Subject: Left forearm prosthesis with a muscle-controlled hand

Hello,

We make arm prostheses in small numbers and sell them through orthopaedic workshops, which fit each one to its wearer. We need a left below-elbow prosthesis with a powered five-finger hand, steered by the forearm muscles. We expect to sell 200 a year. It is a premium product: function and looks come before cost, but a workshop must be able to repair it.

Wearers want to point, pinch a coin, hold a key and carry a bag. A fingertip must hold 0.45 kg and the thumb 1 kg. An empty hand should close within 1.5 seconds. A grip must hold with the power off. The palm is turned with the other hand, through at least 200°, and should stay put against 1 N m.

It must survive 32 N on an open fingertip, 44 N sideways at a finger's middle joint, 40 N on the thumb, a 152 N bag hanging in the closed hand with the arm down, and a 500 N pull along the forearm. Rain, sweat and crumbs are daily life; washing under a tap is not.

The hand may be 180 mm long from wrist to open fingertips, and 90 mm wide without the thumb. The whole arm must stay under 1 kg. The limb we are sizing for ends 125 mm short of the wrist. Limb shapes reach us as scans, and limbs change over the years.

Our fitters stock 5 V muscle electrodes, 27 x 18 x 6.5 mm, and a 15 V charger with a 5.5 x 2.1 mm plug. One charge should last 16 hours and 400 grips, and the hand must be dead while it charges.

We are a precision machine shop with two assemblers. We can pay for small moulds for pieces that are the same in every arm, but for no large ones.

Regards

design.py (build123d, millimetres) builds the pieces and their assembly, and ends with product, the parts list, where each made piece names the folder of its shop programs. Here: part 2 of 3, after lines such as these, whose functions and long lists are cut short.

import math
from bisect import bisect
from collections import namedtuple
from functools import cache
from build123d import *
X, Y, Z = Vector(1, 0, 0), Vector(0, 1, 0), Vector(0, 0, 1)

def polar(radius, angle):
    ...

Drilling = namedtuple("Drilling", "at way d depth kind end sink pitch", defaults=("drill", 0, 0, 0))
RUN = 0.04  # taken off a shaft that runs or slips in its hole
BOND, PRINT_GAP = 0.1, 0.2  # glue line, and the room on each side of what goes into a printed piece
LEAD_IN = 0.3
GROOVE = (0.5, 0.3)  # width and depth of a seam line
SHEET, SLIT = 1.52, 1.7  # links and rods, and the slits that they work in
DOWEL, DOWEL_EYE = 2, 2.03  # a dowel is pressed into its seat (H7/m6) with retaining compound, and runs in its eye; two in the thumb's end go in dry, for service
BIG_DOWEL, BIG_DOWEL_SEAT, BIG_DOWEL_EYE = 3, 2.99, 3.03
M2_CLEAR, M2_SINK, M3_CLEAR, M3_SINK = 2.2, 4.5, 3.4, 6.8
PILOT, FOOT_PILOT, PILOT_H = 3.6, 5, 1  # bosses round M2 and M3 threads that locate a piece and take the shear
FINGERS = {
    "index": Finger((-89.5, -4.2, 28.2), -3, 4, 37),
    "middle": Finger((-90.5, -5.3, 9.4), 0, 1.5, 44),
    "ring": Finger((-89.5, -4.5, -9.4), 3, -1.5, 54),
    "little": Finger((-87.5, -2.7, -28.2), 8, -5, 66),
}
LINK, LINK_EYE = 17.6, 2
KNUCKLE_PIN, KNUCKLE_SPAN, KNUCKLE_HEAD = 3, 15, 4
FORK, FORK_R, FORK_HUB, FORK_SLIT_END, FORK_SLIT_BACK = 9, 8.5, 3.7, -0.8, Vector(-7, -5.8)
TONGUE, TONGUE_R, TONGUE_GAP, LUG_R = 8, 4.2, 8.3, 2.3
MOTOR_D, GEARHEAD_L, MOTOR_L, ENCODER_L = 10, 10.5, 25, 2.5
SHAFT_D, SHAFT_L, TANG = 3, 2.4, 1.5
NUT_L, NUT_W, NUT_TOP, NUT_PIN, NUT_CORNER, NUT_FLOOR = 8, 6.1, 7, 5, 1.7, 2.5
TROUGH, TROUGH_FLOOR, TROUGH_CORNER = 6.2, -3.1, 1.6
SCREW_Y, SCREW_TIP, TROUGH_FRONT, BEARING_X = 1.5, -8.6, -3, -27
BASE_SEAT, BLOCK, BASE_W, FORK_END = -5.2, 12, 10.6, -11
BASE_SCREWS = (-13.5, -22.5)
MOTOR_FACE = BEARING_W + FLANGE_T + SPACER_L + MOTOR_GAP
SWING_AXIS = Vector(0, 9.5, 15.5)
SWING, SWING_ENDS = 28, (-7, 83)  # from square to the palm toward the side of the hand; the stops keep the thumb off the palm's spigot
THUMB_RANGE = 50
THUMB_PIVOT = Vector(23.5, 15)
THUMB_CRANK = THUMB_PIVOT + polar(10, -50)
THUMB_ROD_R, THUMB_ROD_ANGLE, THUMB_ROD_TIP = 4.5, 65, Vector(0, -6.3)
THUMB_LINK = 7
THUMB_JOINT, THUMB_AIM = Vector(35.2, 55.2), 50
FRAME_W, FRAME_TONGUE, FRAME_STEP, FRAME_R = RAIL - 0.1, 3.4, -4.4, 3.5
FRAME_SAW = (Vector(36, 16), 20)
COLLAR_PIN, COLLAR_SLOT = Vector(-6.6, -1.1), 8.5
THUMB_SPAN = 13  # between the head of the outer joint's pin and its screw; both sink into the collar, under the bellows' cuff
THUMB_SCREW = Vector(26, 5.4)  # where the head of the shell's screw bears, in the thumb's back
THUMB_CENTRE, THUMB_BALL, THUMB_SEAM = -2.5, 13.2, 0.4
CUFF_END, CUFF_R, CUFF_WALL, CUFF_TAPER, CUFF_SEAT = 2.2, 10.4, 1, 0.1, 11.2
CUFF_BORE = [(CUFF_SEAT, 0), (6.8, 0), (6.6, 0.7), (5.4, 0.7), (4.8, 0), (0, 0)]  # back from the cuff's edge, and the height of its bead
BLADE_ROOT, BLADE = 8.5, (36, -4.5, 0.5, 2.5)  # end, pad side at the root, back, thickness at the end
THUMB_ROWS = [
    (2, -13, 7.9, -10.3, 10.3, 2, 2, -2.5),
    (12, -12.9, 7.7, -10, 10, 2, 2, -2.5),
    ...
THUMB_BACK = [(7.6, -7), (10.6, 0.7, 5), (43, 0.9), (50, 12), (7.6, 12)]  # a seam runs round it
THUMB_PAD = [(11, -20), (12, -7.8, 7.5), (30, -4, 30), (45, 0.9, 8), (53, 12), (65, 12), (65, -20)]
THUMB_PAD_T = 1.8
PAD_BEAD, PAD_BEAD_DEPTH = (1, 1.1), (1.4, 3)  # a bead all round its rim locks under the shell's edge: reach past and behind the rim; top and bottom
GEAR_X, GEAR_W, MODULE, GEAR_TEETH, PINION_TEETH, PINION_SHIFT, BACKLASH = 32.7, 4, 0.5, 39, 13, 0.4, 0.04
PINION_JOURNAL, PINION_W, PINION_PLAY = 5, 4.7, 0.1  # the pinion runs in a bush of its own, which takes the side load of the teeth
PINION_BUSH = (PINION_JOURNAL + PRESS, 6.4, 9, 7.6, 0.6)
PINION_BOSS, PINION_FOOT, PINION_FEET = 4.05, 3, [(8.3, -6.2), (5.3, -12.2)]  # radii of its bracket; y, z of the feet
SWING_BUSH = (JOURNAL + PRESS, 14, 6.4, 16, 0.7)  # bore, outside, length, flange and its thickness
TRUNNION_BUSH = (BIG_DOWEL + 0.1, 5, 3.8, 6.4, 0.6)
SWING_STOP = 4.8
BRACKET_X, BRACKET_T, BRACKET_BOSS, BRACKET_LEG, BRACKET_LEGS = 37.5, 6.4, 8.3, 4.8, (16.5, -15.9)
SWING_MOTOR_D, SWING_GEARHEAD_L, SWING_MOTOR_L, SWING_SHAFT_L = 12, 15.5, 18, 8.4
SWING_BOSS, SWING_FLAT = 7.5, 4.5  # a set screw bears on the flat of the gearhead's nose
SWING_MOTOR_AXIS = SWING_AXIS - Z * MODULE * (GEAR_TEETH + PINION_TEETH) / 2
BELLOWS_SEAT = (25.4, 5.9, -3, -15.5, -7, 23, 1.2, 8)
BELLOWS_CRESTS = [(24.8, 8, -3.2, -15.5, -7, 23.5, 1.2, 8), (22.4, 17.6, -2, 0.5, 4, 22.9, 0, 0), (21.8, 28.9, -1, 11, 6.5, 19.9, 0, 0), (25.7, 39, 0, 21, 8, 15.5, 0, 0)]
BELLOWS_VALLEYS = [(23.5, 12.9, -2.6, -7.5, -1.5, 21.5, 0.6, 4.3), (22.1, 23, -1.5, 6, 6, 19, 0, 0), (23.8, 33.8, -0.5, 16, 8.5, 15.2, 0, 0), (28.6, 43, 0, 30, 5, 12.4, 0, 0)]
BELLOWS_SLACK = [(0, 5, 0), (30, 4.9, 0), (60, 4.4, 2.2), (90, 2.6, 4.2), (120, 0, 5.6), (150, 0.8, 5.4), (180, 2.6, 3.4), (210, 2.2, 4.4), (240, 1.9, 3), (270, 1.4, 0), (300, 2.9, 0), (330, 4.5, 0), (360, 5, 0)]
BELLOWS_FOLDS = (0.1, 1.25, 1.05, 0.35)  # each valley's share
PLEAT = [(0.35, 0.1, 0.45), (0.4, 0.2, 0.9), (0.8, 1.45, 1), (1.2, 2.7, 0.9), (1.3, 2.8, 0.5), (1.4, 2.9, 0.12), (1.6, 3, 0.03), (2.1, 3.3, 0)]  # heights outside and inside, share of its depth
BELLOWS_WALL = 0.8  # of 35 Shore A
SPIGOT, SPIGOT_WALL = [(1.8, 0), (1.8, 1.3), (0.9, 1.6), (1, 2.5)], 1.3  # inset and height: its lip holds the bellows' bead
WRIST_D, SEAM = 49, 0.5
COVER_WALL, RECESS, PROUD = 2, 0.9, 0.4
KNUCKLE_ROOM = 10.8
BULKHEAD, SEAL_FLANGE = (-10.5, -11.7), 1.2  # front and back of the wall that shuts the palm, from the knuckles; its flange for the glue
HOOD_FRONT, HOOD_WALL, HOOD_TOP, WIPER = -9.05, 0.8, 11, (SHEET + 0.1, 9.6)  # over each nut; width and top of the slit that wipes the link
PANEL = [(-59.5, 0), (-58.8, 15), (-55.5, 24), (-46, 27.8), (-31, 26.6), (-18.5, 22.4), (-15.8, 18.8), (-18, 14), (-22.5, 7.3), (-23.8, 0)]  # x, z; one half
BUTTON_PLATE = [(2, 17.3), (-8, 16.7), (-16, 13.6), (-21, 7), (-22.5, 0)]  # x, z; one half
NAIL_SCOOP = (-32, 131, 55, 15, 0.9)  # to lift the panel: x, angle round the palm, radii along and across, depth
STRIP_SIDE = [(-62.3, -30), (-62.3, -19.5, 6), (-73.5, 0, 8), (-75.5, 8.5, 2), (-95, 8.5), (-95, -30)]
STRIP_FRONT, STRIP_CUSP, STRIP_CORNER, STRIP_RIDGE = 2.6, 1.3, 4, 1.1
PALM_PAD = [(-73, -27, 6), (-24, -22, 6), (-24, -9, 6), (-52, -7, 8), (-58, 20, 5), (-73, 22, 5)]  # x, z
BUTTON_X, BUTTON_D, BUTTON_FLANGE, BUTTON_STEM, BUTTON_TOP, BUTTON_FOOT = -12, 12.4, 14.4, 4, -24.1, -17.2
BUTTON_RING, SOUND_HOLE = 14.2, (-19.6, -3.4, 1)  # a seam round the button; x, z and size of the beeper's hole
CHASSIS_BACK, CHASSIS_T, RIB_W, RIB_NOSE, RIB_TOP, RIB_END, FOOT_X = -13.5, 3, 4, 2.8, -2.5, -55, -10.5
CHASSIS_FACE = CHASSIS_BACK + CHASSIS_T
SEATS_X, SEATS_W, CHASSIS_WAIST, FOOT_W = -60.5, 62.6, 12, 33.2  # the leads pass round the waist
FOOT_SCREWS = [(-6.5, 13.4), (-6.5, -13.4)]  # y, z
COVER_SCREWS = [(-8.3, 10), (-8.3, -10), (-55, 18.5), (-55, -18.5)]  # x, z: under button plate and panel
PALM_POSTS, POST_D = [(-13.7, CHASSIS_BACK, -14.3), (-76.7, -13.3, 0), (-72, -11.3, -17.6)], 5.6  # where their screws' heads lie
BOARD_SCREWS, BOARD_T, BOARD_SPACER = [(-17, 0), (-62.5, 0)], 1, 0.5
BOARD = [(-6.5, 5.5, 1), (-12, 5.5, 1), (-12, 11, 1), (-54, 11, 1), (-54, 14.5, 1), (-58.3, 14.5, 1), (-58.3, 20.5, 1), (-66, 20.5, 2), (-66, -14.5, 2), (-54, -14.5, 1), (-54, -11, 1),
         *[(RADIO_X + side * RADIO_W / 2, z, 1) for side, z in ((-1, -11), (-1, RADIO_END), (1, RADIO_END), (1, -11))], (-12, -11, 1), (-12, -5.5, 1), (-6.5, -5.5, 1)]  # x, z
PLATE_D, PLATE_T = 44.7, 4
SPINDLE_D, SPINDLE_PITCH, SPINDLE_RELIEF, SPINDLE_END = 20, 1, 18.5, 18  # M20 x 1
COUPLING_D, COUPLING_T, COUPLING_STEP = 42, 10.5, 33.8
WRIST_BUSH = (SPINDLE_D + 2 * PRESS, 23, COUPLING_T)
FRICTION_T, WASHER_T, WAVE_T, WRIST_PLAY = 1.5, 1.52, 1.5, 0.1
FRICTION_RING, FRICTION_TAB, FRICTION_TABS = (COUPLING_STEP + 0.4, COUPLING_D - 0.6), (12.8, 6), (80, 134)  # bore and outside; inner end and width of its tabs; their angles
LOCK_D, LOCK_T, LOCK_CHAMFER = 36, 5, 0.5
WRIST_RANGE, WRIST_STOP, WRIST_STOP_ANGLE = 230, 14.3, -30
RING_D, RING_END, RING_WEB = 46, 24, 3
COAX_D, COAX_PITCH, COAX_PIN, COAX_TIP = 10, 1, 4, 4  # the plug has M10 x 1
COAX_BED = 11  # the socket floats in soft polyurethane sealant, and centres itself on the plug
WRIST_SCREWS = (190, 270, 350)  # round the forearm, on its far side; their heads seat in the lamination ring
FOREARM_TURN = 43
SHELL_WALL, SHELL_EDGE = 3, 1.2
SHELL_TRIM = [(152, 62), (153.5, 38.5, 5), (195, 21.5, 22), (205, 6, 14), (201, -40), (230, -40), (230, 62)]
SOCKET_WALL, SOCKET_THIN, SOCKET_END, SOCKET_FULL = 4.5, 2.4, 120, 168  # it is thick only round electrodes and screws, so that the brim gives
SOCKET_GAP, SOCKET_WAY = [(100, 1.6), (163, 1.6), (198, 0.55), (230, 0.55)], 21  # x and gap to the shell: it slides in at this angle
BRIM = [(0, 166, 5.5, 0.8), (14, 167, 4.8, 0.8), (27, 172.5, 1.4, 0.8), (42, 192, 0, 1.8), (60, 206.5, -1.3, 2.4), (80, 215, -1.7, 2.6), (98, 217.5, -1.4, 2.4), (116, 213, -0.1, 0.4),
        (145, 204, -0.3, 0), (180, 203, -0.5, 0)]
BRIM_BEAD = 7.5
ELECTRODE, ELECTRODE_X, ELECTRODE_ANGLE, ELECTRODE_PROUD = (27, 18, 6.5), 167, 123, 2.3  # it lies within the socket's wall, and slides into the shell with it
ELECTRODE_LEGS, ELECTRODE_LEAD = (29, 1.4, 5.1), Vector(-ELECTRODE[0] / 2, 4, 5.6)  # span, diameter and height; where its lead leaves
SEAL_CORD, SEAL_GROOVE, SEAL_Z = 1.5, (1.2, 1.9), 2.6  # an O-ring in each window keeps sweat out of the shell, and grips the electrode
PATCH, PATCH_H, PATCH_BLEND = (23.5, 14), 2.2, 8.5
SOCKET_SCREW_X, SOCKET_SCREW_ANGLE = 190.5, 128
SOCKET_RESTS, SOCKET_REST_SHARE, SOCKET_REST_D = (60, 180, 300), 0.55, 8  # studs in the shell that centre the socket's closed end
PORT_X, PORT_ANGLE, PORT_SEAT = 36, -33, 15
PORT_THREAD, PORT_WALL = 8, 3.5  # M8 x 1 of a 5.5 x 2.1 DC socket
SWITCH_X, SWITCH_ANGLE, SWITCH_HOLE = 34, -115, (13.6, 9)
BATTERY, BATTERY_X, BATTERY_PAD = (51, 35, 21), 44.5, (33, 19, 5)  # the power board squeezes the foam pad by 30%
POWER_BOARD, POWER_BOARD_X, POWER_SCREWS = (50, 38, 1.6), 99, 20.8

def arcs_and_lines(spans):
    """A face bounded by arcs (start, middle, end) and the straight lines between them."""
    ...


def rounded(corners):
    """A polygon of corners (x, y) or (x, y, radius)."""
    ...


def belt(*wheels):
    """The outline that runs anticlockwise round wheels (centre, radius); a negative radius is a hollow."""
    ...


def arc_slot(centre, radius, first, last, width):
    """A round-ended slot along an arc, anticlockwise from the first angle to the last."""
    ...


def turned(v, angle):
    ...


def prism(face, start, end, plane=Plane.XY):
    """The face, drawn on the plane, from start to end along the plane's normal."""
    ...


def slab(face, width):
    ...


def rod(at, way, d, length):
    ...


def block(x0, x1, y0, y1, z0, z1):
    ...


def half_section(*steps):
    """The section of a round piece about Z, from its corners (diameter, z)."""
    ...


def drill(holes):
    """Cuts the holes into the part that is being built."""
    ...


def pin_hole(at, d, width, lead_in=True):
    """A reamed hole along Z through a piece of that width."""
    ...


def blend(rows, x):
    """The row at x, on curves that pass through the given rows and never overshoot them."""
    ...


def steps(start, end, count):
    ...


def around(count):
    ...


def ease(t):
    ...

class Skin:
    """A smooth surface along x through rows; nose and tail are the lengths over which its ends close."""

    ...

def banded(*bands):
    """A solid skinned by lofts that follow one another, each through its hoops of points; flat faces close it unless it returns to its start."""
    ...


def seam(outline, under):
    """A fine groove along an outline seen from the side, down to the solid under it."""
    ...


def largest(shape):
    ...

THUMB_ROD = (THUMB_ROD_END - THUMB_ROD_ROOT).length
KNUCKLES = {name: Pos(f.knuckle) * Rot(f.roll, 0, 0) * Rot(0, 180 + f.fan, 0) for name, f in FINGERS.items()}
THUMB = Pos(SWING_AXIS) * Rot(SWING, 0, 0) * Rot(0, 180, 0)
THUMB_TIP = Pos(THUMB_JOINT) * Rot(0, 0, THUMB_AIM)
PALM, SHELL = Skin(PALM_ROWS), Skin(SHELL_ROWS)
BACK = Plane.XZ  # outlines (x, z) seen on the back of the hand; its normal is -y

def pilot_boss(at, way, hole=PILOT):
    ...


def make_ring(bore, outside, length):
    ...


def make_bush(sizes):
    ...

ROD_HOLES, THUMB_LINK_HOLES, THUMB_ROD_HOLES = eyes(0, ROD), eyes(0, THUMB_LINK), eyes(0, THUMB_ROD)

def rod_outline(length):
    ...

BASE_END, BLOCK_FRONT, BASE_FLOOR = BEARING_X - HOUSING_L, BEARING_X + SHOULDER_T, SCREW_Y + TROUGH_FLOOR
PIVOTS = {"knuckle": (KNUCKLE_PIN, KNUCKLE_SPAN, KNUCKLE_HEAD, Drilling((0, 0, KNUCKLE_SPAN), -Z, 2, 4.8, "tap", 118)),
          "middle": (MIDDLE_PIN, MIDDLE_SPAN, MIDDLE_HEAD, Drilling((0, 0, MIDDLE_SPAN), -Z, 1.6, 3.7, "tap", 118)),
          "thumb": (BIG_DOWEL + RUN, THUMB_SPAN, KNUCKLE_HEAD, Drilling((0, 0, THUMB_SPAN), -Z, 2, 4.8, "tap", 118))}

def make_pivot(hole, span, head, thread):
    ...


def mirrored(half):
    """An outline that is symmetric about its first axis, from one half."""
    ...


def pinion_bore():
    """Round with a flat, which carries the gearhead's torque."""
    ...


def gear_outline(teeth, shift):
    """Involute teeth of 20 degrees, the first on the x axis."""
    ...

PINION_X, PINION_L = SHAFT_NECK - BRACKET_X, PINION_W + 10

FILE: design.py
PINION_STEPS = [(PINION_JOURNAL - 2 * LEAD_IN, PINION_L), (PINION_JOURNAL - RUN / 2, PINION_L - LEAD_IN), (PINION_JOURNAL - RUN / 2, PINION_W)]
PINION_RELIEF = Drilling(Z * PINION_L, -Z, SHAFT_D + 0.2, PINION_L - SWING_SHAFT_L, end=118)


def make_swing_pinion():
    with BuildPart() as part:
        extrude(gear_outline(PINION_TEETH, PINION_SHIFT), PINION_W)
        revolve(half_section((0, PINION_L), *PINION_STEPS, (0, PINION_W)), Axis.Z)
        extrude(pinion_bore(), PINION_L, mode=Mode.SUBTRACT)
        drill([PINION_RELIEF])
    return part.part


BRACKET_MID = -BRACKET_X - BRACKET_T / 2
BRACKET_HOLES = [
    Drilling(SWING_AXIS - X * BRACKET_X, -X, SWING_BUSH[1], BRACKET_T, "bore"),
    Drilling(SWING_MOTOR_AXIS - X * BRACKET_X, -X, MOTOR_D, BRACKET_T, "ream", sink=MOTOR_D + 2 * LEAD_IN),
    Drilling(SWING_MOTOR_AXIS + (BRACKET_MID, SWING_BOSS + 0.2), -Y, 3, SWING_BOSS + 0.2 - SWING_FLAT, "tap"),
    *[Drilling((BRACKET_MID, CHASSIS_FACE - PILOT_H, z), Y, 2, 5.8 + PILOT_H, "tap", 118) for z in BRACKET_LEGS],
    *[Drilling((-BRACKET_X, y, z), -X, PILOT, PILOT_H + 0.1, "flat") for y, z in PINION_FEET],
    *[Drilling((-BRACKET_X - BRACKET_T, y, z), X, M2_CLEAR, BRACKET_T, sink=M2_SINK) for y, z in PINION_FEET],
]


def make_thumb_bracket():
    (upper, lower), leg, arch, post = BRACKET_LEGS, BRACKET_LEG / 2, 1.7, RIB_W / 2
    gear, motor = ((axis.Y, axis.Z) for axis in (SWING_AXIS, SWING_MOTOR_AXIS))
    outline = belt(((CHASSIS_FACE, lower - leg), 0), ((3, lower - leg + 5), 5), (motor, SWING_BOSS), (gear, BRACKET_BOSS), ((0.4, upper + leg + arch), -arch), ((CHASSIS_FACE, upper + leg), 0),
                   ((CHASSIS_FACE, upper - leg), 0), ((-3.6, upper - leg - 5.3), -5.3), ((0, post + arch), -arch), ((RIB_TOP, post), 0), ((RIB_TOP, -post), 0),
                   ((0.9, -post - arch), -arch), ((-1.4, lower + leg + 4), -4), ((CHASSIS_FACE, lower + leg), 0))
    with BuildPart() as part:  # a bridge over the two inner finger motors
        extrude(Plane.YZ.offset(-BRACKET_X) * outline, -BRACKET_T)
        add([pilot_boss((BRACKET_MID, CHASSIS_FACE, z), -Y) for z in BRACKET_LEGS])
        drill(BRACKET_HOLES)
    return part.part


PINION_SEAT_X = PINION_X + PINION_W + PINION_PLAY + PINION_BUSH[4]
PINION_BRACKET_HOLES = [
    Drilling(SWING_MOTOR_AXIS + X * PINION_SEAT_X, X, PINION_BUSH[1], PINION_BUSH[2], "ream", sink=PINION_BUSH[1] + LEAD_IN),
    *[Drilling((-BRACKET_X - PILOT_H, y, z), X, 2, 7.4, "tap", 118) for y, z in PINION_FEET],
]


def make_pinion_bracket():
    feet = [(foot, PINION_FOOT) for foot in PINION_FEET]
    with BuildPart() as part:  # it stands on the thumb bracket, and reaches over the pinion's teeth
        extrude(Plane.YZ.offset(-BRACKET_X) * belt(*feet), BRACKET_X + PINION_SEAT_X)
        extrude(Plane.YZ.offset(PINION_SEAT_X) * belt(((SWING_MOTOR_AXIS.Y, SWING_MOTOR_AXIS.Z), PINION_BOSS), *feet[::-1]), PINION_BUSH[2])
        add([pilot_boss((-BRACKET_X, y, z), -X) for y, z in PINION_FEET])
        drill(PINION_BRACKET_HOLES)
    return part.part


def make_pinion_bush():
    return make_bush(PINION_BUSH)


def make_swing_bush():
    return make_bush(SWING_BUSH)


def make_trunnion_bush():
    return make_bush(TRUNNION_BUSH)


def make_thumb_link():
    with BuildPart() as part:
        with BuildSketch():
            SlotCenterPoint((THUMB_LINK / 2, 0), (THUMB_LINK, 0), 2 * LINK_EYE)
        extrude(amount=SHEET / 2, both=True)
        drill(THUMB_LINK_HOLES)
    return part.part


def make_thumb_rod():
    with BuildPart() as part:
        extrude(rod_outline(THUMB_ROD), SHEET / 2, both=True)
        drill(THUMB_ROD_HOLES)
    return part.part


FRAME_HOLES = [
    pin_hole(THUMB_PIVOT, BIG_DOWEL_EYE, FRAME_W),
    pin_hole(THUMB_CRANK, DOWEL, FRAME_W),
    pin_hole(THUMB_JOINT, BIG_DOWEL + 0.01, FRAME_W, lead_in=False),  # its pin slips out for service
    pin_hole(THUMB_JOINT + turned(COLLAR_PIN, THUMB_AIM), DOWEL, FRAME_W),
]


def frame_slot():
    """The rod's fixed pin passes here."""
    return arc_slot(THUMB_PIVOT, THUMB_ROD_R, THUMB_ROD_ANGLE, THUMB_ROD_ANGLE + THUMB_RANGE, DOWEL + 0.6)


def make_thumb_frame():
    side = belt((THUMB_CRANK, LINK_EYE), ((35.5, 17), -6), ((38.3, 34), -10), (THUMB_JOINT, FRAME_R), ((29.5, 36), 8.4), (THUMB_PIVOT + polar(THUMB_ROD_R, THUMB_ROD_ANGLE + THUMB_RANGE), 3.6), (THUMB_PIVOT, 4.4), ((22.5, 5), -5.4))
    saw, saw_r = FRAME_SAW
    with BuildPart() as part:
        extrude(side, FRAME_W / 2, both=True)
        extrude(frame_slot(), FRAME_W, both=True, mode=Mode.SUBTRACT)
        with Locations(saw):
            Cylinder(saw_r, SLIT, mode=Mode.SUBTRACT)
        with Locations(*[THUMB_TIP * Pos(FRAME_STEP + 6, 0, way * (FRAME_TONGUE / 2 + 2)) for way in (1, -1)]):
            Box(12, 16, 4, mode=Mode.SUBTRACT)
        drill(FRAME_HOLES)
    return part.part


THUMB_CORE_HOLES = [pin_hole((0, 0), BIG_DOWEL_EYE, TONGUE), pin_hole(THUMB_ROD_TIP, DOWEL, TONGUE), Drilling((THUMB_SCREW.X, BLADE[2], 0), -Y, 2, 4, "tap")]
THUMB_FORK = (FRAME_TONGUE + 0.1, FRAME_R + 0.5)  # width of its slot, and where that ends


def make_thumb_core():
    end, low, high, thin = BLADE
    side = belt(((0, 0), FRAME_R), (THUMB_ROD_TIP, LUG_R), ((BLADE_ROOT, low - 4), -4), ((end - thin / 2, high - thin / 2), thin / 2), ((BLADE_ROOT, high + 4), -4))
    with BuildPart() as part:
        extrude(side, TONGUE / 2, both=True)
        with Locations((THUMB_FORK[1] - 6, 0)):
            Box(12, 24, THUMB_FORK[0], mode=Mode.SUBTRACT)
        drill(THUMB_CORE_HOLES)
    return part.part


def make_thumb_joint_pin():
    return make_pivot(*PIVOTS["thumb"])


COLLAR_HOLES = [
    Drilling(Z * 11, -Z, BIG_DOWEL + PRINT_GAP, 22),
    pin_hole(COLLAR_PIN, DOWEL, 22, lead_in=False),  # reamed after printing, so that the pin holds the collar to the frame without play
    *[Drilling(Z * way * THUMB_SPAN / 2, Z * way, KNUCKLE_HEAD + 0.3, 6) for way in (1, -1)],
]


def make_thumb_collar():
    seat = [(2 * (CUFF_R - CUFF_WALL + CUFF_TAPER * back - bead), -back) for back, bead in CUFF_BORE]
    section = half_section((0, -CUFF_SEAT), *seat, (2 * CUFF_R - 0.2, 0), (2 * CUFF_R - 0.8, 14), (0, 14))
    with BuildPart() as part:  # the cuff of the bellows sits on its grooved cone, and the tip rocks over its dome
        revolve(Plane((CUFF_END, THUMB_CENTRE, 0), x_dir=Z, z_dir=X) * section, Axis((0, THUMB_CENTRE, 0), X))
        dome = arcs_and_lines([(X * THUMB_BALL, polar(THUMB_BALL, 45), Y * THUMB_BALL), (Vector(-12, THUMB_BALL + 3),) * 3, (X * -12,) * 3])
        revolve(dome, Axis.X, mode=Mode.INTERSECT)
        extrude(rounded([(-12, -11.2), (-2, -9.1), (16, -9.4), (16, 3.9), (-12, 3.9)]), COLLAR_SLOT / 2, both=True, mode=Mode.SUBTRACT)
        drill(COLLAR_HOLES)
    return part.part


@cache
def thumb_form(inset=0):
    return Skin(THUMB_ROWS, 0, 8.5).solid(inset, count=14, points=24)


def pad_bead():
    rim, (past, behind), (top, bottom) = rounded(THUMB_PAD).outer_wire(), PAD_BEAD, PAD_BEAD_DEPTH
    return (thumb_form(top) & slab(Face(rim.offset_2d(past), [rim.offset_2d(-behind)]), 30)) - thumb_form(bottom)


def make_thumb_pad():
    bead = pad_bead()
    with BuildPart() as part:
        add(thumb_form())
        extrude(rounded(THUMB_PAD), 15, both=True, mode=Mode.INTERSECT)
        add(thumb_form(THUMB_PAD_T), mode=Mode.SUBTRACT)
        add(bead)
    return part.part


def make_thumb_shell():
    (end, low, high, thin), bead = BLADE, pad_bead()
    pocket = rounded([(BLADE_ROOT, low - PRINT_GAP), (end + PRINT_GAP, high - thin - PRINT_GAP), (end + PRINT_GAP, high), (BLADE_ROOT, high)])  # the screw draws it against the blade's back
    with BuildPart() as part:
        add(thumb_form())
        add(slab(rounded(THUMB_PAD), 30) - thumb_form(THUMB_PAD_T + BOND), mode=Mode.SUBTRACT)
        add(bead, mode=Mode.SUBTRACT)
        add(seam(rounded(THUMB_BACK), thumb_form(GROOVE[1])) & block(0, THUMB_BACK[2][0] - 2, -5, 5, -20, 20), mode=Mode.SUBTRACT)
        Sphere(THUMB_BALL + THUMB_SEAM, mode=Mode.SUBTRACT)
        Box(13, 40, 40, mode=Mode.SUBTRACT)
        extrude(pocket, TONGUE / 2 + PRINT_GAP, both=True, mode=Mode.SUBTRACT)
        drill([Drilling(THUMB_SCREW, -Y, M2_CLEAR, THUMB_SCREW.Y), Drilling(THUMB_SCREW, Y, M2_SINK, 5)])
    return part.part


def bellows_hoop(row, inset=0, up=0, fold=0):
    x, y, z, tilt, lean, radius, wider, lift = row
    points = []
    for angle in around(24):
        c, s, _ = polar(1, angle + 90)
        rise, reach = lift * ease(1 - abs(angle - 70) / 70), radius - inset - fold * blend(BELLOWS_SLACK, angle)[0]
        points.append(Vector(x, y, z) + Vector(reach * c, up + rise, (reach + wider) * s).rotate(Axis.X, lean).rotate(Axis.Z, -tilt))
    return points


def cuff_row(back):
    centre = THUMB_JOINT + turned(Vector(CUFF_END - back, THUMB_CENTRE), THUMB_AIM)
    return (centre.X, centre.Y, 0, 90 - THUMB_AIM, 0, CUFF_R + CUFF_TAPER * back, 0, 0)


def wall_behind(below, here, above):
    """The hoop on the inside of the bellows, behind the middle one of three."""
    return [p + (here[(k + 1) % len(here)] - here[k - 1]).cross((above[k] - p).normalized() + (p - below[k]).normalized()).normalized() * BELLOWS_WALL for k, p in enumerate(here)]


def across_valley(near, low, far, t):
    """On the parabola from one crest (0) through the valley's floor to the next (1)."""
    return near * (1 - t) * (1 - 2 * t) + low * 4 * t * (1 - t) + far * t * (2 * t - 1)


def pleated(near, low, far, side):
    """The hoops across the first valley, outside (0) or inside (1): its pleat folds in over the palm's spigot, and runs out where the valley closes."""
    meridians = []
    for a, b, c, seat, inner, upper, angle in zip(near, low, far, *(bellows_hoop(BELLOWS_SEAT, *corner) for corner in ((0, 0), (1, 0), (0, 1))), around(len(near))):
        inward, middle, height = inner - seat, (a + c) / 2, max((c - a).dot(upper - seat), 4)
        floor = middle + inward * ((b - middle).dot(inward) + side * 1.15 * BELLOWS_WALL)
        places = [(row[side] / height, row[2]) for row in PLEAT]
        meridians.append([across_valley(a, floor, c, t) + inward * share * blend(BELLOWS_SLACK, angle)[1] for t, share in [*places, ((places[-1][0] + 1) / 2, 0)]])
    return [list(points) for points in zip(*meridians)]


@cache
def bellows_bands():
    """The outside and the inside of the bellows, each from the palm to the cuff's edge."""
    crests = [[bellows_hoop(row, 0.5 * abs(up), up) for up in (-1.1, 0, 1.1)] for row in BELLOWS_CRESTS] + [[bellows_hoop(cuff_row(back)) for back in (CUFF_SEAT, 0)]]
    first, *lows = (bellows_hoop(row, fold=fold) for row, fold in zip(BELLOWS_VALLEYS, BELLOWS_FOLDS))
    bead, cuff = [bellows_hoop(BELLOWS_SEAT, *corner) for corner in SPIGOT], [bellows_hoop(cuff_row(back), CUFF_WALL + rise) for back, rise in CUFF_BORE]
    outer = list(crests[1])
    for low, crest in zip(lows, crests[2:]):
        outer += [[across_valley(*meridian, t) for meridian in zip(outer[-1], low, crest[0])] for t in (0.25, 0.5, 0.75)] + crest
    inner = list(map(wall_behind, [first, *outer], outer, outer[1:-1])) + cuff[:1]
    outer = [bellows_hoop(BELLOWS_SEAT), *crests[0][1:], *pleated(crests[0][2], first, outer[0], 0), *outer]
    inner = [bead[-1], *pleated(bead[-1], first, inner[0], 1), *inner]
    folds = lambda hoops: [hoops[k : k + 3] for k in range(0, len(hoops) - 1, 2)]
    return folds(outer), [*zip(bead, bead[1:]), *folds(inner), *zip(cuff, cuff[1:])]


def make_bellows():
    outer, inner = bellows_bands()
    with BuildPart() as part:
        add(banded(*outer, [outer[-1][-1], inner[-1][-1]], *inner, [inner[0][0], outer[0][0]]))
    return part.part


# ---------------------------------------------------------------- Palm
PLATE_FACE = -SEAM - PLATE_T


def spot(place, *p):
    return (place * Pos(*p)).position


def way_of(place, v):
    return spot(place, v) - place.position


CHASSIS_SEAT_HOLES = [hole for k in KNUCKLES.values() for x in BASE_SCREWS for hole in (
    Drilling(spot(k, x, BASE_SEAT, 0), way_of(k, -Y), PILOT, PILOT_H, end=118), Drilling(spot(k, x, BASE_SEAT - CHASSIS_T, 0), way_of(k, Y), M2_CLEAR, CHASSIS_T + 0.2, sink=M2_SINK))]
CHASSIS_HOLES = [
    *[Drilling((BRACKET_MID, CHASSIS_FACE, z), -Y, PILOT, PILOT_H + 0.1, "flat") for z in BRACKET_LEGS],
    *[Drilling((BRACKET_MID, CHASSIS_BACK, z), Y, M2_CLEAR, CHASSIS_T, sink=M2_SINK) for z in BRACKET_LEGS],
    *[Drilling((x, CHASSIS_BACK, z), Y, M2_CLEAR, y - CHASSIS_BACK + CHASSIS_T + 0.3, sink=M2_SINK + 2 * (y - CHASSIS_BACK)) for x, y, z in PALM_POSTS],
    *[Drilling((x, CHASSIS_BACK, z), Y, 2, 5, "tap", 118) for x, z in BOARD_SCREWS + COVER_SCREWS[:2]],
    *[Drilling((x, CHASSIS_BACK, z), Y, 2, CHASSIS_T, "tap") for x, z in COVER_SCREWS[2:]],
    *[Drilling((PLATE_FACE + PILOT_H, y, z), -X, 3, PLATE_FACE + PILOT_H - FOOT_X, "tap", sink=3 + LEAD_IN) for y, z in FOOT_SCREWS],
]


def chassis_arch():
    """The section of the four finger seats, arched across the hand."""
    face, back = ([spot(k, BASE_SCREWS[0] - 4, BASE_SEAT - depth, z) for k in KNUCKLES.values() for z in (-5.6, 5.6)] for depth in (0, CHASSIS_T))
    return [(p.Y, p.Z) for p in face + back[::-1]]


def chassis_plates():
    return [block(SEATS_X, PLATE_FACE, CHASSIS_BACK, CHASSIS_FACE, -35, 35), prism(rounded(chassis_arch()), SEATS_X - 25, SEATS_X, Plane.YZ)]


def make_chassis():
    ear = BRACKET_T / 2 + 0.2
    edge = [(BRACKET_MID + ear, CHASSIS_WAIST, 2.5), (BRACKET_MID + ear, 20, 3), (BRACKET_MID - ear, 20, 3), (BRACKET_MID - ear, CHASSIS_WAIST, 2.5),
            (-52, CHASSIS_WAIST, 2.5), (-52, 22, 2), (SEATS_X - 1.5, 22, 2.5), (SEATS_X - 1.5, SEATS_W / 2, 2)]
    rear = [(-16.7, -CHASSIS_WAIST, 2.5), (-16.7, -18.3, 2.5), (PLATE_FACE, -FOOT_W / 2), (PLATE_FACE, FOOT_W / 2), (FOOT_X, FOOT_W / 2), (FOOT_X, CHASSIS_WAIST, 2.5)]
    front = [(-79.1, SEATS_W / 2, 1), (-80.3, 12), (-80.3, 4), (-79.2, -14), (-77.1, -SEATS_W / 2, 1)]
    rib = [(PLATE_FACE, RIB_W / 2), (BRACKET_MID - ear, RIB_W / 2), (BRACKET_MID - ear - 3, RIB_NOSE / 2, 5), (RIB_END, RIB_NOSE / 2)]
    with BuildPart() as part:
        add(chassis_plates())
        add(prism(rounded(mirrored(rib)), -RIB_TOP, -CHASSIS_BACK, BACK))
        add(block(FOOT_X, PLATE_FACE, CHASSIS_BACK, RIB_TOP, -35, 35))
        fillet([e for e in part.edges().filter_by(Axis.Y) if abs(e.center().X - FOOT_X) < 0.01 and abs(e.center().Z) < RIB_W], 2.5)
        add(prism(rounded(edge + front + mirrored(edge)[len(edge):] + rear), 0, 20, BACK), mode=Mode.INTERSECT)
        add([pilot_boss((PLATE_FACE, y, z), X, FOOT_PILOT) for y, z in FOOT_SCREWS])
        drill(CHASSIS_HOLES + CHASSIS_SEAT_HOLES)
    return part.part


@cache
def palm_form(inset=0):
    return PALM.solid(inset, (PALM.start - inset, -SEAM + inset), count=24, points=40)


def mound():
    """The ball of the thumb: it flares out of the skin and ends in the spigot for the bellows. Also the throat through it."""
    in_arm = lambda inset=0, up=0, row=BELLOWS_SEAT: [spot(THUMB, p) for p in bellows_hoop(row, inset, up)]
    plain = (*BELLOWS_SEAT[:-1], 0)
    seat, flare = in_arm(), []
    for top, lower, wider in zip(seat, in_arm(0, -1), in_arm(-1, -1)):
        height = (top - PALM.under(top)).length
        root = PALM.under(top + (lower - top) * 0.6 * height, 0.1)
        toe = PALM.under(top + (wider - top) * (1.2 + 1.2 * height), 0.9)
        flare.append([toe * (1 - t) ** 2 + root * 2 * t * (1 - t) + top * t * t for t in steps(0, 1, 6)[:-1]])
    flare = [list(h) for h in zip(*flare)] + [seat]
    spigot, bore = [in_arm(*corner) for corner in SPIGOT], SPIGOT[0][0] + SPIGOT_WALL
    crown = in_arm(bore + 2, SPIGOT[-1][1])
    buried = [PALM.under(p, 5) for p in flare[0]]
    solid = banded([in_arm(15, -17, plain), buried], [buried, flare[0]], flare, *zip([seat, *spigot], [*spigot, crown]), [crown, in_arm(16, 6, plain)])
    neck = in_arm(bore, -1, plain)
    return solid, banded([in_arm(bore + 3.5, -12, plain), neck], [neck, in_arm(bore, 20, plain)])


def curve(half):
    """A smooth closed outline from one half."""
    return Face(Wire([Edge.make_spline([Vector(p) for p in mirrored(half)], periodic=True)]))


def panel_outline(grow=0):
    centre = (PANEL[0][0] + PANEL[-1][0]) / 2
    return curve([(x + math.copysign(grow, x - centre), z and z + grow * (z / 13 - 1)) for x, z in PANEL])


def button_plate_outline(grow=0):
    edge = Edge.make_spline([Vector(x - grow, z * (1 + grow / 20)) for x, z in mirrored(BUTTON_PLATE)])
    return Face(Wire([edge, Edge.make_line(edge @ 1, edge @ 0)]))


def knuckle_room(grow=0):
    """What the fingers sweep; it closes in on the rounded outer sides of the row."""
    full, narrow = (belt(((0, 0), r), ((30, -r), 0), ((30, 30), 0), ((3.5 - r, 30), 0)) for r in (KNUCKLE_ROOM + grow, KNUCKLE_ROOM + grow - 3.5))
    rooms = []
    for name, place in KNUCKLES.items():
        outer = {"index": -1, "little": 1}.get(name, 0)
        levels = [(-10 * outer, full), (5 * outer, full), (17 * outer, narrow)] if outer else [(-10, full), (10, full)]
        rooms.append(place * Solid.make_loft([Pos(0, 0, z) * face.outer_wire() for z, face in levels], ruled=True))
    return rooms


@cache
def hand_shell():
    """Both covers as one, with the recesses for strip, panel, button plate and palm pad."""
    ball, throat = mound()
    shell = (palm_form() + ball) - palm_form(COVER_WALL) - throat
    for recess in (slab(Pos(0.15, 0.15) * rounded(STRIP_SIDE), 100), prism(panel_outline(0.2), 8, 30, BACK), prism(button_plate_outline(0.3), 8, 30, BACK),
                   prism(Face(rounded(PALM_PAD).outer_wire().offset_2d(0.2)), -30, -3, BACK)):
        shell -= recess - palm_form(RECESS)
    for name in ("index", "little"):  # the wall is eased round the ends of their motors
        shell -= KNUCKLES[name] * rod((BEARING_X - MOTOR_FACE, SCREW_Y, 0), -X, MOTOR_D + 0.5, GEARHEAD_L + MOTOR_L + ENCODER_L + 0.4)
    for room in [block(-100, -81, -30, 30, -50, 50), *knuckle_room(0.3), *(k * block(BLOCK_FRONT, 0, BASE_SEAT, SCREW_Y + NUT_TOP + 0.7, -4, 4) for k in KNUCKLES.values())]:
        shell -= room
    return largest(shell)


def bulkhead(front, back):
    """A wall across the hand between two distances from the knuckles."""
    def line(x):
        row = [spot(k, x, SCREW_Y, z) for k in KNUCKLES.values() for z in (-BLOCK / 2, BLOCK / 2)]
        return [(p.X, p.Z) for p in (row[0] * 2 - row[1], *row[1:-1], row[-1] * 2 - row[-2])]

    return prism(rounded(line(front) + line(back)[::-1]), -40, 40, BACK)


def under_chassis(gap=0):
    """All that lies on the back's side of the finger seats."""
    back = [(y - gap, z) for y, z in chassis_arch()[2 * len(FINGERS) :]]
    return prism(rounded([(-50, -60), (back[0][0], -60), *back, (back[-1][0], 60), (-50, 60)]), -100, SEATS_X, Plane.YZ)


def seal_rooms():
    """What the knuckle seal leaves free: the front post, and for each finger its base, its nut's nose and lug, and its link."""
    (slit, slit_top), (x, _, z) = WIPER, PALM_POSTS[1]
    sizes = ((0, FORK_HUB, BASE_W), (0, SCREW_Y + NUT_FLOOR + 0.1, TROUGH + 0.1), (HOOD_FRONT - HOOD_WALL, SCREW_Y + NUT_TOP + 0.2, TROUGH + 0.1), (0, slit_top, slit))
    ways = [k * block(BULKHEAD[1] - 2, front, BASE_SEAT - 0.5, top, -width / 2, width / 2) for k in KNUCKLES.values() for front, top, width in sizes]
    return [rod((x, -30, z), Y, POST_D, 60), *ways]


def make_knuckle_seal():
    (x, _, z), inside, rooms = PALM_POSTS[1], palm_form(COVER_WALL - 0.1), seal_rooms()
    seats = chassis_plates()[1] & block(-100, 0, -30, 30, -SEATS_W / 2, SEATS_W / 2)
    flange = (bulkhead(BULKHEAD[0], BULKHEAD[1] - SEAL_FLANGE) & block(-100, 0, 0, 30, -50, 50)) - palm_form(COVER_WALL + SEAL_FLANGE)
    with BuildPart() as part:  # it hangs in the palm cover and straddles the finger bases; the covers press its rim
        add([bulkhead(*BULKHEAD), flange])
        add(rod((x, -30, z), Y, POST_D + 2, 60) & bulkhead(0, BULKHEAD[1]))
        add([k * block(sum(BULKHEAD) / 2, HOOD_FRONT, FORK_HUB, HOOD_TOP, -FORK / 2, FORK / 2) for k in KNUCKLES.values()])
        for room in (under_chassis(), seats, *rooms):
            add(room, mode=Mode.SUBTRACT)
        add(inside, mode=Mode.INTERSECT)
    return part.part


COVER_SCREW_Y = (-20.2, -20.2, -18.5, -18.5)
BUTTON_SEAT, BUTTON_FLANGE_T = -21.4, 0.9
SOUND_WAY = Drilling((SOUND_HOLE[0], -30, SOUND_HOLE[1]), Y, SOUND_HOLE[2], 15)

def make_back_cover():
    shell, within = hand_shell(), palm_form(COVER_WALL - 0.5)
    *scoop_at, sweep_r, radius, depth = NAIL_SCOOP
    with BuildPart() as part:
        add(largest(shell & block(-100, 10, -40, 0, -60, 60)))
        for x, z in COVER_SCREWS:
            add(rod((x, CHASSIS_BACK, z), -Y, POST_D, 12) & within)
        add(bulkhead(BULKHEAD[0], BULKHEAD[1] - 0.4) & under_chassis(BOND / 2) & within)  # a rib carries the knuckle seal on round the chassis
        add(rod((BUTTON_X, BUTTON_SEAT + 1.5, 0), -Y, BUTTON_FLANGE + 2.5, 6) & within & block(-30, PLATE_FACE - 0.4, -30, 0, -20, 20))
        for (x, z), y in zip(COVER_SCREWS, COVER_SCREW_Y):
            drill([Drilling((x, y, z), Y, 2.4, 10, sink=M2_SINK), Drilling((x, y, z), -Y, M2_SINK, 5)])
        drill([Drilling((0, 0, 0), -X, PLATE_D + 0.2, 0.2 - PLATE_FACE)])
        add(PALM.seat(*scoop_at).location * Pos(0, 0, radius - depth) * Solid.make_torus(sweep_r, radius, Plane((0, 0, sweep_r), x_dir=Z, z_dir=Y)), mode=Mode.SUBTRACT)
        drill([Drilling((BUTTON_X, BUTTON_SEAT, 0), -Y, BUTTON_FLANGE + 0.4, 5), Drilling((BUTTON_X, BUTTON_SEAT, 0), Y, BUTTON_D - 2, 3), SOUND_WAY])
    return part.part


def make_palm_cover():
    shell, within = hand_shell(), palm_form(COVER_WALL - 0.5)
    with BuildPart() as part:
        add(largest(shell & block(-100, 10, 0, 50, -60, 60)))
        for head in PALM_POSTS:
            add(largest((rod(Vector(head) + Y * 1.5, Y, POST_D, 40) & within).cut(*chassis_plates())))
        add(prism(belt(((SWING_AXIS.Y, SWING_AXIS.Z), BRACKET_BOSS + 0.4), ((0, SWING_AXIS.Z), BRACKET_BOSS + 0.4)), -BRACKET_X - BRACKET_T - 0.4, 0.4 - BRACKET_X, Plane.YZ), mode=Mode.SUBTRACT)
        drill(Drilling(head, Y, 3, 9) for head in PALM_POSTS)  # heat-set inserts
    return part.part


def raised(outline, start, end, proud):
    """The hand within an outline, grown by what an inlay stands proud."""
    return palm_form(-proud) & prism(outline, start, end, BACK)


def make_inlay(form, holes=()):
    with BuildPart() as part:
        add(largest(form - palm_form(RECESS - BOND)))
        drill(holes)
    return part.part


def make_back_panel():
    return make_inlay(raised(panel_outline(), 8, 30, PROUD))


def make_button_plate():
    ring = BACK.offset(15) * Pos(BUTTON_X, 0) * make_ring(BUTTON_RING, BUTTON_RING + 2 * GROOVE[0], 15) - palm_form(GROOVE[1] - PROUD)
    return make_inlay(raised(button_plate_outline(), 8, 30, PROUD) - ring, [Drilling((BUTTON_X, -30, 0), Y, BUTTON_D + 0.6, 15), SOUND_WAY])


def palm_pad_form():
    return raised(rounded(PALM_PAD), -30, -3, 2 * PROUD)


def make_palm_pad():
    return make_inlay(palm_pad_form())


def make_button():
    top, foot = BUTTON_SEAT - BUTTON_TOP, BUTTON_SEAT - BUTTON_FOOT
    with BuildPart() as part:  # a raised ring round a low crown; the flange is its spring and seal
        revolve(half_section((0, top), (BUTTON_D - 3.4, top - 0.15), (BUTTON_D - 2.8, top - 0.5), (BUTTON_D - 2, top), (BUTTON_D - 0.6, top), (BUTTON_D, top - 0.4),
                             (BUTTON_D, BUTTON_FLANGE_T), (BUTTON_FLANGE, BUTTON_FLANGE_T), (BUTTON_FLANGE, 0), (BUTTON_D - 1, 0), (BUTTON_D - 2.4, 0.8),
                             (BUTTON_STEM + 0.6, 0.8), (BUTTON_STEM, foot), (0, foot)), Axis.Z)
    return part.part


def strip_inset(p):
    """The strip rises in a ridge behind each finger."""
    pitch = FINGERS["index"].knuckle[2] - FINGERS["middle"].knuckle[2]
    wave = math.sqrt(math.sin(math.pi * p.Z / pitch) ** 2 + 0.02) if abs(p.Z) < 1.5 * pitch else 1
    return -PROUD - STRIP_RIDGE * wave * ease((STRIP_SIDE[0][0] - 2 - p.X) / 22) * ease((-p.Y - 7) / 7)


@cache
def strip_form():
    """The outside of the knuckle strip, trimmed to its edges."""
    crests = [Vector(f.knuckle[0] + STRIP_FRONT, f.knuckle[2]) for f in FINGERS.values()]
    cusps = [crests[0] + Y * 14 + X * STRIP_CORNER, *((a + b) / 2 + X * STRIP_CUSP / 4 for a, b in zip(crests, crests[1:])), crests[-1] - Y * 14 + X * STRIP_CORNER]
    front = arcs_and_lines([(a, c - X * STRIP_CUSP / 2, b) for a, c, b in zip(cusps, crests, cusps[1:])] + [(Vector(-50, z),) * 3 for z in (-45, 45)])
    form = PALM.solid(strip_inset, (PALM.start, -58), count=14, points=120) & slab(rounded(STRIP_SIDE), 100) & prism(front, -20, 30, BACK)
    for room in knuckle_room():
        form -= room
    return largest(form)


def make_knuckle_strip():
    return make_inlay(strip_form())


def make_control_board():
    with BuildPart() as part:
        with BuildSketch():
            add(rounded(BOARD))
            with Locations(*BOARD_SCREWS):
                Circle(M2_CLEAR / 2, mode=Mode.SUBTRACT)
        extrude(amount=BOARD_T)
    return part.part


# ---------------------------------------------------------------- Wrist
ALONG_X = Plane.YZ  # sections (diameter, x) turn about the arm's axis
COUPLING_END = SEAM + COUPLING_T
COUPLING_NOSE, WAVE_X = WRIST_PLAY - SEAM, FRICTION_T - SEAM
LOCK_X = COUPLING_END + WASHER_T
THREAD_X = COUPLING_END + 2


def round_x(radius, angle, x=0):
    """A point round the x axis, the angle counted from y toward z."""
    return Vector(x, *tuple(polar(radius, angle))[:2])


def stop_groove(centre, radius, first, last, pin, depth):
    """A groove round a point of a face across the arm, 0.6 wider than the pin, whose ends stop it at those angles."""
    short = math.degrees(0.28 / radius)
    return prism(arc_slot(Vector(centre.Y, centre.Z), radius, first + short, last - short, pin + 0.6), centre.X, centre.X + depth, Plane.YZ)


def swing_groove():
    return stop_groove(SWING_AXIS + X * PLATE_FACE, SWING_STOP, *(180 + end for end in SWING_ENDS), DOWEL, 2)


def wrist_groove():
    middle = WRIST_STOP_ANGLE - FOREARM_TURN
    return stop_groove(X * COUPLING_NOSE, WRIST_STOP, middle - WRIST_RANGE / 2, middle + WRIST_RANGE / 2, BIG_DOWEL, 2.6)


def friction_tabs(grow=0):
    """The outlines of the tabs that key the friction washer to the coupling."""
    end, width = FRICTION_TAB
    return [Rot(0, 0, angle) * rounded(mirrored([(end - 3 * grow, width / 2 + grow, 1.7), (COUPLING_STEP / 2 + 2.5, width / 2 + grow)])) for angle in FRICTION_TABS]


def tab_notches():
    return [prism(tab, COUPLING_NOSE, WAVE_X + 3 * WRIST_PLAY, ALONG_X) for tab in friction_tabs(0.08)]


PLATE_STEPS = [(SPINDLE_D - 1.4, SPINDLE_END), (SPINDLE_D, SPINDLE_END - 0.7), (SPINDLE_D, THREAD_X), (SPINDLE_RELIEF, THREAD_X), (SPINDLE_RELIEF, COUPLING_END),
               (SPINDLE_D - RUN, COUPLING_END), (SPINDLE_D - RUN, -SEAM), (PLATE_D - 2 * LEAD_IN, -SEAM), (PLATE_D, -SEAM - LEAD_IN), (PLATE_D, PLATE_FACE)]
PLATE_HOLES = [
    Drilling(SWING_AXIS + X * PLATE_FACE, X, TRUNNION_BUSH[1], PLATE_T, "ream", sink=TRUNNION_BUSH[1] + LEAD_IN),
    Drilling(round_x(WRIST_STOP, WRIST_STOP_ANGLE, PLATE_FACE), X, BIG_DOWEL_SEAT, PLATE_T, "ream", sink=BIG_DOWEL + LEAD_IN),
    *[Drilling((PLATE_FACE, y, z), X, FOOT_PILOT, PILOT_H + 0.1, "flat") for y, z in FOOT_SCREWS],
    *[Drilling((-SEAM, y, z), -X, M3_CLEAR, PLATE_T, sink=M3_SINK) for y, z in FOOT_SCREWS],
]


def make_wrist_plate():
    with BuildPart() as part:  # the spindle ends in M20 x 1
        revolve(ALONG_X * half_section((COAX_BED, SPINDLE_END), *PLATE_STEPS, (COAX_BED, PLATE_FACE)), Axis.X)
        add(swing_groove(), mode=Mode.SUBTRACT)
        drill(PLATE_HOLES)
    return part.part


WRIST_SCREW_X = SEAM + 6
COUPLING_STEPS = [(COUPLING_STEP - 2 * LEAD_IN, COUPLING_NOSE), (COUPLING_STEP, COUPLING_NOSE + LEAD_IN), (COUPLING_STEP, WAVE_X + WAVE_T), (COUPLING_D - 0.08, WAVE_X + WAVE_T),
                  (COUPLING_D - 0.08, COUPLING_END - 0.6), (COUPLING_D - 1.28, COUPLING_END)]
COUPLING_HOLES = [Drilling(round_x(COUPLING_D / 2, a, WRIST_SCREW_X), -round_x(1, a), 3, 4.8, "tap", 118) for a in WRIST_SCREWS]


def make_wrist_coupling():
    with BuildPart() as part:
        revolve(ALONG_X * half_section((WRIST_BUSH[1], COUPLING_NOSE), *COUPLING_STEPS, (WRIST_BUSH[1], COUPLING_END)), Axis.X)
        add([wrist_groove(), *tab_notches()], mode=Mode.SUBTRACT)
        drill(COUPLING_HOLES)
    return part.part


def make_wrist_bush():
    return make_bush(WRIST_BUSH)


def make_friction_washer():
    ring = make_ring(*FRICTION_RING, FRICTION_T)
    with BuildPart() as part:
        add(ring)
        extrude(friction_tabs(), FRICTION_T)
    return part.part


def make_thrust_washer():
    return make_ring(SPINDLE_D + 0.4, LOCK_D, WASHER_T)


LOCK_HOLES = [Drilling((way * 14, 0, LOCK_T), -Z, 3, LOCK_T) for way in (1, -1)] + [Drilling((0, LOCK_D / 2, LOCK_T / 2), -Y, 3, (LOCK_D - SPINDLE_D) / 2 + 0.5, "tap")]


def make_lock_ring():
    with BuildPart() as part:  # M20 x 1; a pin spanner sets the wrist's end play, a set screw keeps it
        Cylinder(LOCK_D / 2, LOCK_T, align=(Align.CENTER, Align.CENTER, Align.MIN))
        chamfer(part.edges().sort_by(Axis.Z)[-1], LOCK_CHAMFER)
        Hole(SPINDLE_D / 2)
        drill(LOCK_HOLES)
    return part.part


RING_GROOVES, RING_GROOVE = (12, 17), (45, 2)  # they key the resin
RING_HOLES = [Drilling(round_x(RING_D / 2, a, WRIST_SCREW_X), -round_x(1, a), M3_CLEAR, 3, sink=M3_SINK) for a in WRIST_SCREWS]
RING_CHAMFER = [(RING_D - 1, RING_END), (RING_D, RING_END - 0.5)]
RING_BORE = [(COUPLING_D + 1, SEAM), (COUPLING_D, SEAM + 0.5), (COUPLING_D, COUPLING_END), (COUPLING_D - 2.5, COUPLING_END), (COUPLING_D - 2.5, RING_END - RING_WEB)]


def make_lamination_ring():
    with BuildPart() as part:
        revolve(ALONG_X * half_section(*RING_BORE, (COAX_D, RING_END - RING_WEB), (COAX_D, RING_END), *RING_CHAMFER, (RING_D, SEAM)), Axis.X)
        for x in RING_GROOVES:
            revolve(ALONG_X * half_section((RING_GROOVE[0], x), (RING_D, x), (RING_D, x + RING_GROOVE[1]), (RING_GROOVE[0], x + RING_GROOVE[1])), Axis.X, mode=Mode.SUBTRACT)
        drill(RING_HOLES)
    return part.part


# ---------------------------------------------------------------- Forearm
def socket_depth(x):
    """How far the inner socket lies under the shell's outside."""
    return SHELL_WALL + blend(SOCKET_GAP, x)[0]


ELECTRODE_SEATS = [SHELL.seat(ELECTRODE_X, way * ELECTRODE_ANGLE) for way in (1, -1)]
SOCKET_SCREW_SEATS = [SHELL.seat(SOCKET_SCREW_X, way * SOCKET_SCREW_ANGLE) for way in (1, -1)]
PORT, SWITCH = SHELL.seat(PORT_X, PORT_ANGLE).offset(0.6), SHELL.seat(SWITCH_X, SWITCH_ANGLE).offset(0.3)
ELECTRODE_FACE = -socket_depth(ELECTRODE_X) - SOCKET_WALL - ELECTRODE_PROUD  # it stands into the socket, to press on the skin
SOCKET_SCREW_SINK = 1.4


def pad(length, width, corner):
    return rounded([(a * length / 2, b * width / 2, corner) for a, b in ((-1, -1), (1, -1), (1, 1), (-1, 1))])


def frustum(seat, low, high, z0, z1):
    return Solid.make_loft([seat.offset(z0) * low.outer_wire(), seat.offset(z1) * high.outer_wire()], ruled=True)


def patch(seat):
    """The swelling over an electrode: a flat top that flows out into the shell."""
    def rim(share):
        half = [size / 2 + share * PATCH_BLEND for size in PATCH]
        corners = [(c, s, (abs(c) ** 6 + abs(s) ** 6) ** (-1 / 6)) for c, s, _ in (polar(1, a) for a in around(40))]
        return [seat.from_local_coords((half[0] * c * reach, half[1] * s * reach, PATCH_H)) for c, s, reach in corners]

    flank = [[p + (SHELL.under(p, 0.15) - p) * ease(share) for p in rim(share)] for share in steps(0, 1, 6)]
    return banded(flank, [flank[-1], [p - seat.z_dir * 12 for p in rim(0.5)]])


def make_forearm_shell():
    _, cell_w, cell_t = BATTERY
    within = SHELL.solid(SHELL_WALL / 2, (SEAM, 145), count=10, points=24)
    with BuildPart() as part:
        add(SHELL.solid(count=14, points=24))
        fillet(part.faces().sort_by(Axis.X)[0].edges(), SHELL_EDGE)
        add([patch(seat) for seat in ELECTRODE_SEATS])
        add(Solid.make_cone(PORT_SEAT / 2 + 3, PORT_SEAT / 2, 3.2, PORT.offset(-3.2)))
        add(frustum(SWITCH, pad(22, 17, 4), pad(17, 12.5, 2), -2.5, 0))
        add(SHELL.solid(SHELL_WALL, (RING_END - 2, SHELL.end + 1), count=14, points=24), mode=Mode.SUBTRACT)
        extrude(rounded(SHELL_TRIM), 50, both=True, mode=Mode.SUBTRACT)
        drill([Drilling((0, 0, 0), X, RING_D + 2 * PRINT_GAP, RING_END, sink=RING_D + 1.2)])
        with BuildPart(mode=Mode.PRIVATE) as rails:  # the battery slides between them, and the power board is screwed to their ends
            add(within & block(BATTERY_X - 2, POWER_BOARD_X, -cell_t / 2 - 2, cell_t / 2 + 2, -40, 40))
            Box(300, 40, cell_w - 6, mode=Mode.SUBTRACT)
            add(block(BATTERY_X, 120, -cell_t / 2 - 0.3, cell_t / 2 + 0.3, -cell_w / 2 - 0.3, cell_w / 2 + 0.3), mode=Mode.SUBTRACT)
        add(rails.part)
        for angle in SOCKET_RESTS:
            touch = socket_wall(SOCKET_REST_SHARE, angle, 0)
            out = (touch - socket_point(SOCKET_REST_SHARE, angle)).normalized()
            add(rod(touch + out * 0.1, out, SOCKET_REST_D, 15) & within)
        drill(Drilling((POWER_BOARD_X, 0, way * POWER_SCREWS), -X, 1.7, 9) for way in (1, -1))
        for seat in SOCKET_SCREW_SEATS:
            floor = seat.offset(-SOCKET_SCREW_SINK).origin
            add(rod(floor, -seat.z_dir, 8.5, socket_depth(SOCKET_SCREW_X) - SOCKET_SCREW_SINK - 0.05))  # the screw clamps the socket against this boss
            drill([Drilling(floor, seat.z_dir, 8, 5), Drilling(floor, -seat.z_dir, 4.5, 4)])
        drill(Drilling(round_x(RING_D / 2 - 1, a, WRIST_SCREW_X), round_x(1, a), M3_SINK + 2 * PRINT_GAP, 6) for a in WRIST_SCREWS)
        drill([Drilling(PORT.origin, -PORT.z_dir, PORT_THREAD + 2 * PRINT_GAP, 6), Drilling(PORT.offset(-PORT_WALL).origin, -PORT.z_dir, PORT_SEAT + 0.5, 2)])
        add(prism(pad(*SWITCH_HOLE, 0.3), -6, 1, SWITCH), mode=Mode.SUBTRACT)
    return part.part


def brim_at(angle):
    return blend([(-BRIM[1][0], *BRIM[1][1:]), *BRIM, (360 - BRIM[-2][0], *BRIM[-2][1:])], min(angle % 360, -angle % 360))


def socket_point(share, angle):
    """The middle of the inner socket's full wall, from its closed end (0) to its brim (1)."""
    brim, flare, _ = brim_at(angle)
    first, nearest = SOCKET_END + SOCKET_WALL / 2, BRIM[0][1] - SOCKET_WALL / 2
    x = first + (nearest - first) * (1 - math.cos(share * math.pi / 2)) + (brim - BRIM[0][1]) * max(share - 0.3, 0) ** 2 / 0.49
    full = math.sqrt(1 - max(1 - (x - first) / (SOCKET_FULL - first), 0) ** 3.2)
    centre = (SHELL.point(x, 0) + SHELL.point(x, 180)) / 2
    out = SHELL.point(x, angle) - centre
    inset = (socket_depth(x) + SOCKET_WALL / 2) / SHELL.normal(x, angle).dot(out.normalized()) - flare * ease(1 - (brim - SOCKET_WALL / 2 - x) / 10)
    return centre + out.normalized() * (out.length - inset) * full


def socket_wall(share, angle, turn):
    """On the socket's outside (turn 0), round its rolled edge, or on its inside (180)."""
    p = socket_point(share, angle)
    across = (socket_point(share, angle + 1) - socket_point(share, angle - 1)).normalized()
    out = across.cross(p - socket_point(share - 0.01, angle)).normalized()
    thick = ease((50 - abs(min(angle % 360, -angle % 360) - ELECTRODE_ANGLE)) / 25) * ease(min(p.X - ELECTRODE_X + 32, SOCKET_SCREW_X + 16 - p.X) / 12)
    bead = brim_at(angle)[2] * ease(1 - abs(socket_point(1, angle).X - p.X - 4) / BRIM_BEAD)
    half = (SOCKET_THIN + (SOCKET_WALL - SOCKET_THIN) * thick + bead) / 2
    c, s, _ = polar(1, turn)
    return p + out * (SOCKET_WALL / 2 + bead - half + half * c) + out.cross(across) * s * SOCKET_WALL / 2


def window(grow):
    """The outline of an electrode, grown all round."""
    return pad(ELECTRODE[0] + 2 * grow, ELECTRODE[1] + 2 * grow, 3 + grow)


def electrode_legs(grow=0):
    span, d, height = ELECTRODE_LEGS
    return rod((-span / 2 - grow, 0, height), X, d + 2 * grow, span + 2 * grow)


def make_inner_socket():
    angles, shares = [a + 180 for a in around(48)], [0.06 + 0.94 * (t - 0.11 * math.sin(2 * math.pi * t)) for t in steps(0, 1, 24)]
    outer, inner = ([[socket_wall(share, a, turn) for a in angles] for share in shares] for turn in (0, 180))
    for wall in (outer, inner):
        wall[0] = [Vector(wall[0][0].X, p.Y, p.Z) for p in wall[0]]
    rolled = [[socket_wall(1, a, turn) for a in angles] for turn in steps(0, 180, 6)]
    with BuildPart() as part:
        add(banded(outer, rolled, inner[::-1]))
        for seat in ELECTRODE_SEATS:
            face, (depth, width) = seat.offset(ELECTRODE_FACE), SEAL_GROOVE
            add([frustum(face, window(1.8), window(5), 0.6, 3.3), face * electrode_legs(0.9)])
            add([prism(window(PRINT_GAP), -4, 12, face), prism(window(depth), SEAL_Z - width / 2, SEAL_Z + width / 2, face)], mode=Mode.SUBTRACT)
            add(face * electrode_legs(BOND / 2), mode=Mode.SUBTRACT)
            add(face * Pos(ELECTRODE_LEAD) * block(-14, 1, -1.3, 1.3, -0.9, 4), mode=Mode.SUBTRACT)  # an open channel for the lead, on the dry side of the O-ring
        drill(Drilling(seat.origin, -seat.z_dir, 5, 10) for seat in SOCKET_SCREW_SEATS)  # heat-set inserts
    return part.part


def make_power_board():
    with BuildPart() as part:
        with BuildSketch():
            RectangleRounded(*POWER_BOARD[:2], 12)
            with Locations((POWER_SCREWS, 0), (-POWER_SCREWS, 0)):
                Circle(1.2, mode=Mode.SUBTRACT)
        extrude(amount=POWER_BOARD[2])
    return part.part


# ---------------------------------------------------------------- Bought parts
def turned_part(*section):
    with BuildPart() as part:
        revolve(half_section(*section), Axis.Z)
    return part.part


def make_gearmotor(d=MOTOR_D, gearhead=GEARHEAD_L, motor=MOTOR_L, nose=((MOTOR_D, -0.3),)):
    """Gearhead, coreless motor and encoder, behind the face at z = 0."""
    seams = [p for z in (-gearhead, -gearhead - motor) for p in ((d, z + 0.2), (d - 0.4, z), (d, z - 0.2))]
    end = -gearhead - motor - ENCODER_L
    return turned_part((0, -5), (SHAFT_D + 0.06, -5), (SHAFT_D + 0.06, 0), (MOTOR_D - 0.6, 0), *nose, *seams, (d, end + 0.4), (d - 0.8, end), (0, end))


def make_swing_gearmotor():
    body = make_gearmotor(SWING_MOTOR_D, SWING_GEARHEAD_L, SWING_MOTOR_L, ((MOTOR_D - RUN, -0.3), (MOTOR_D - RUN, -BRACKET_T), (SWING_MOTOR_D, -BRACKET_T)))
    with BuildPart() as part:
        add(body)
        add(block(SWING_FLAT, MOTOR_D, -MOTOR_D, MOTOR_D, -BRACKET_T, 0), mode=Mode.SUBTRACT)
    return part.part
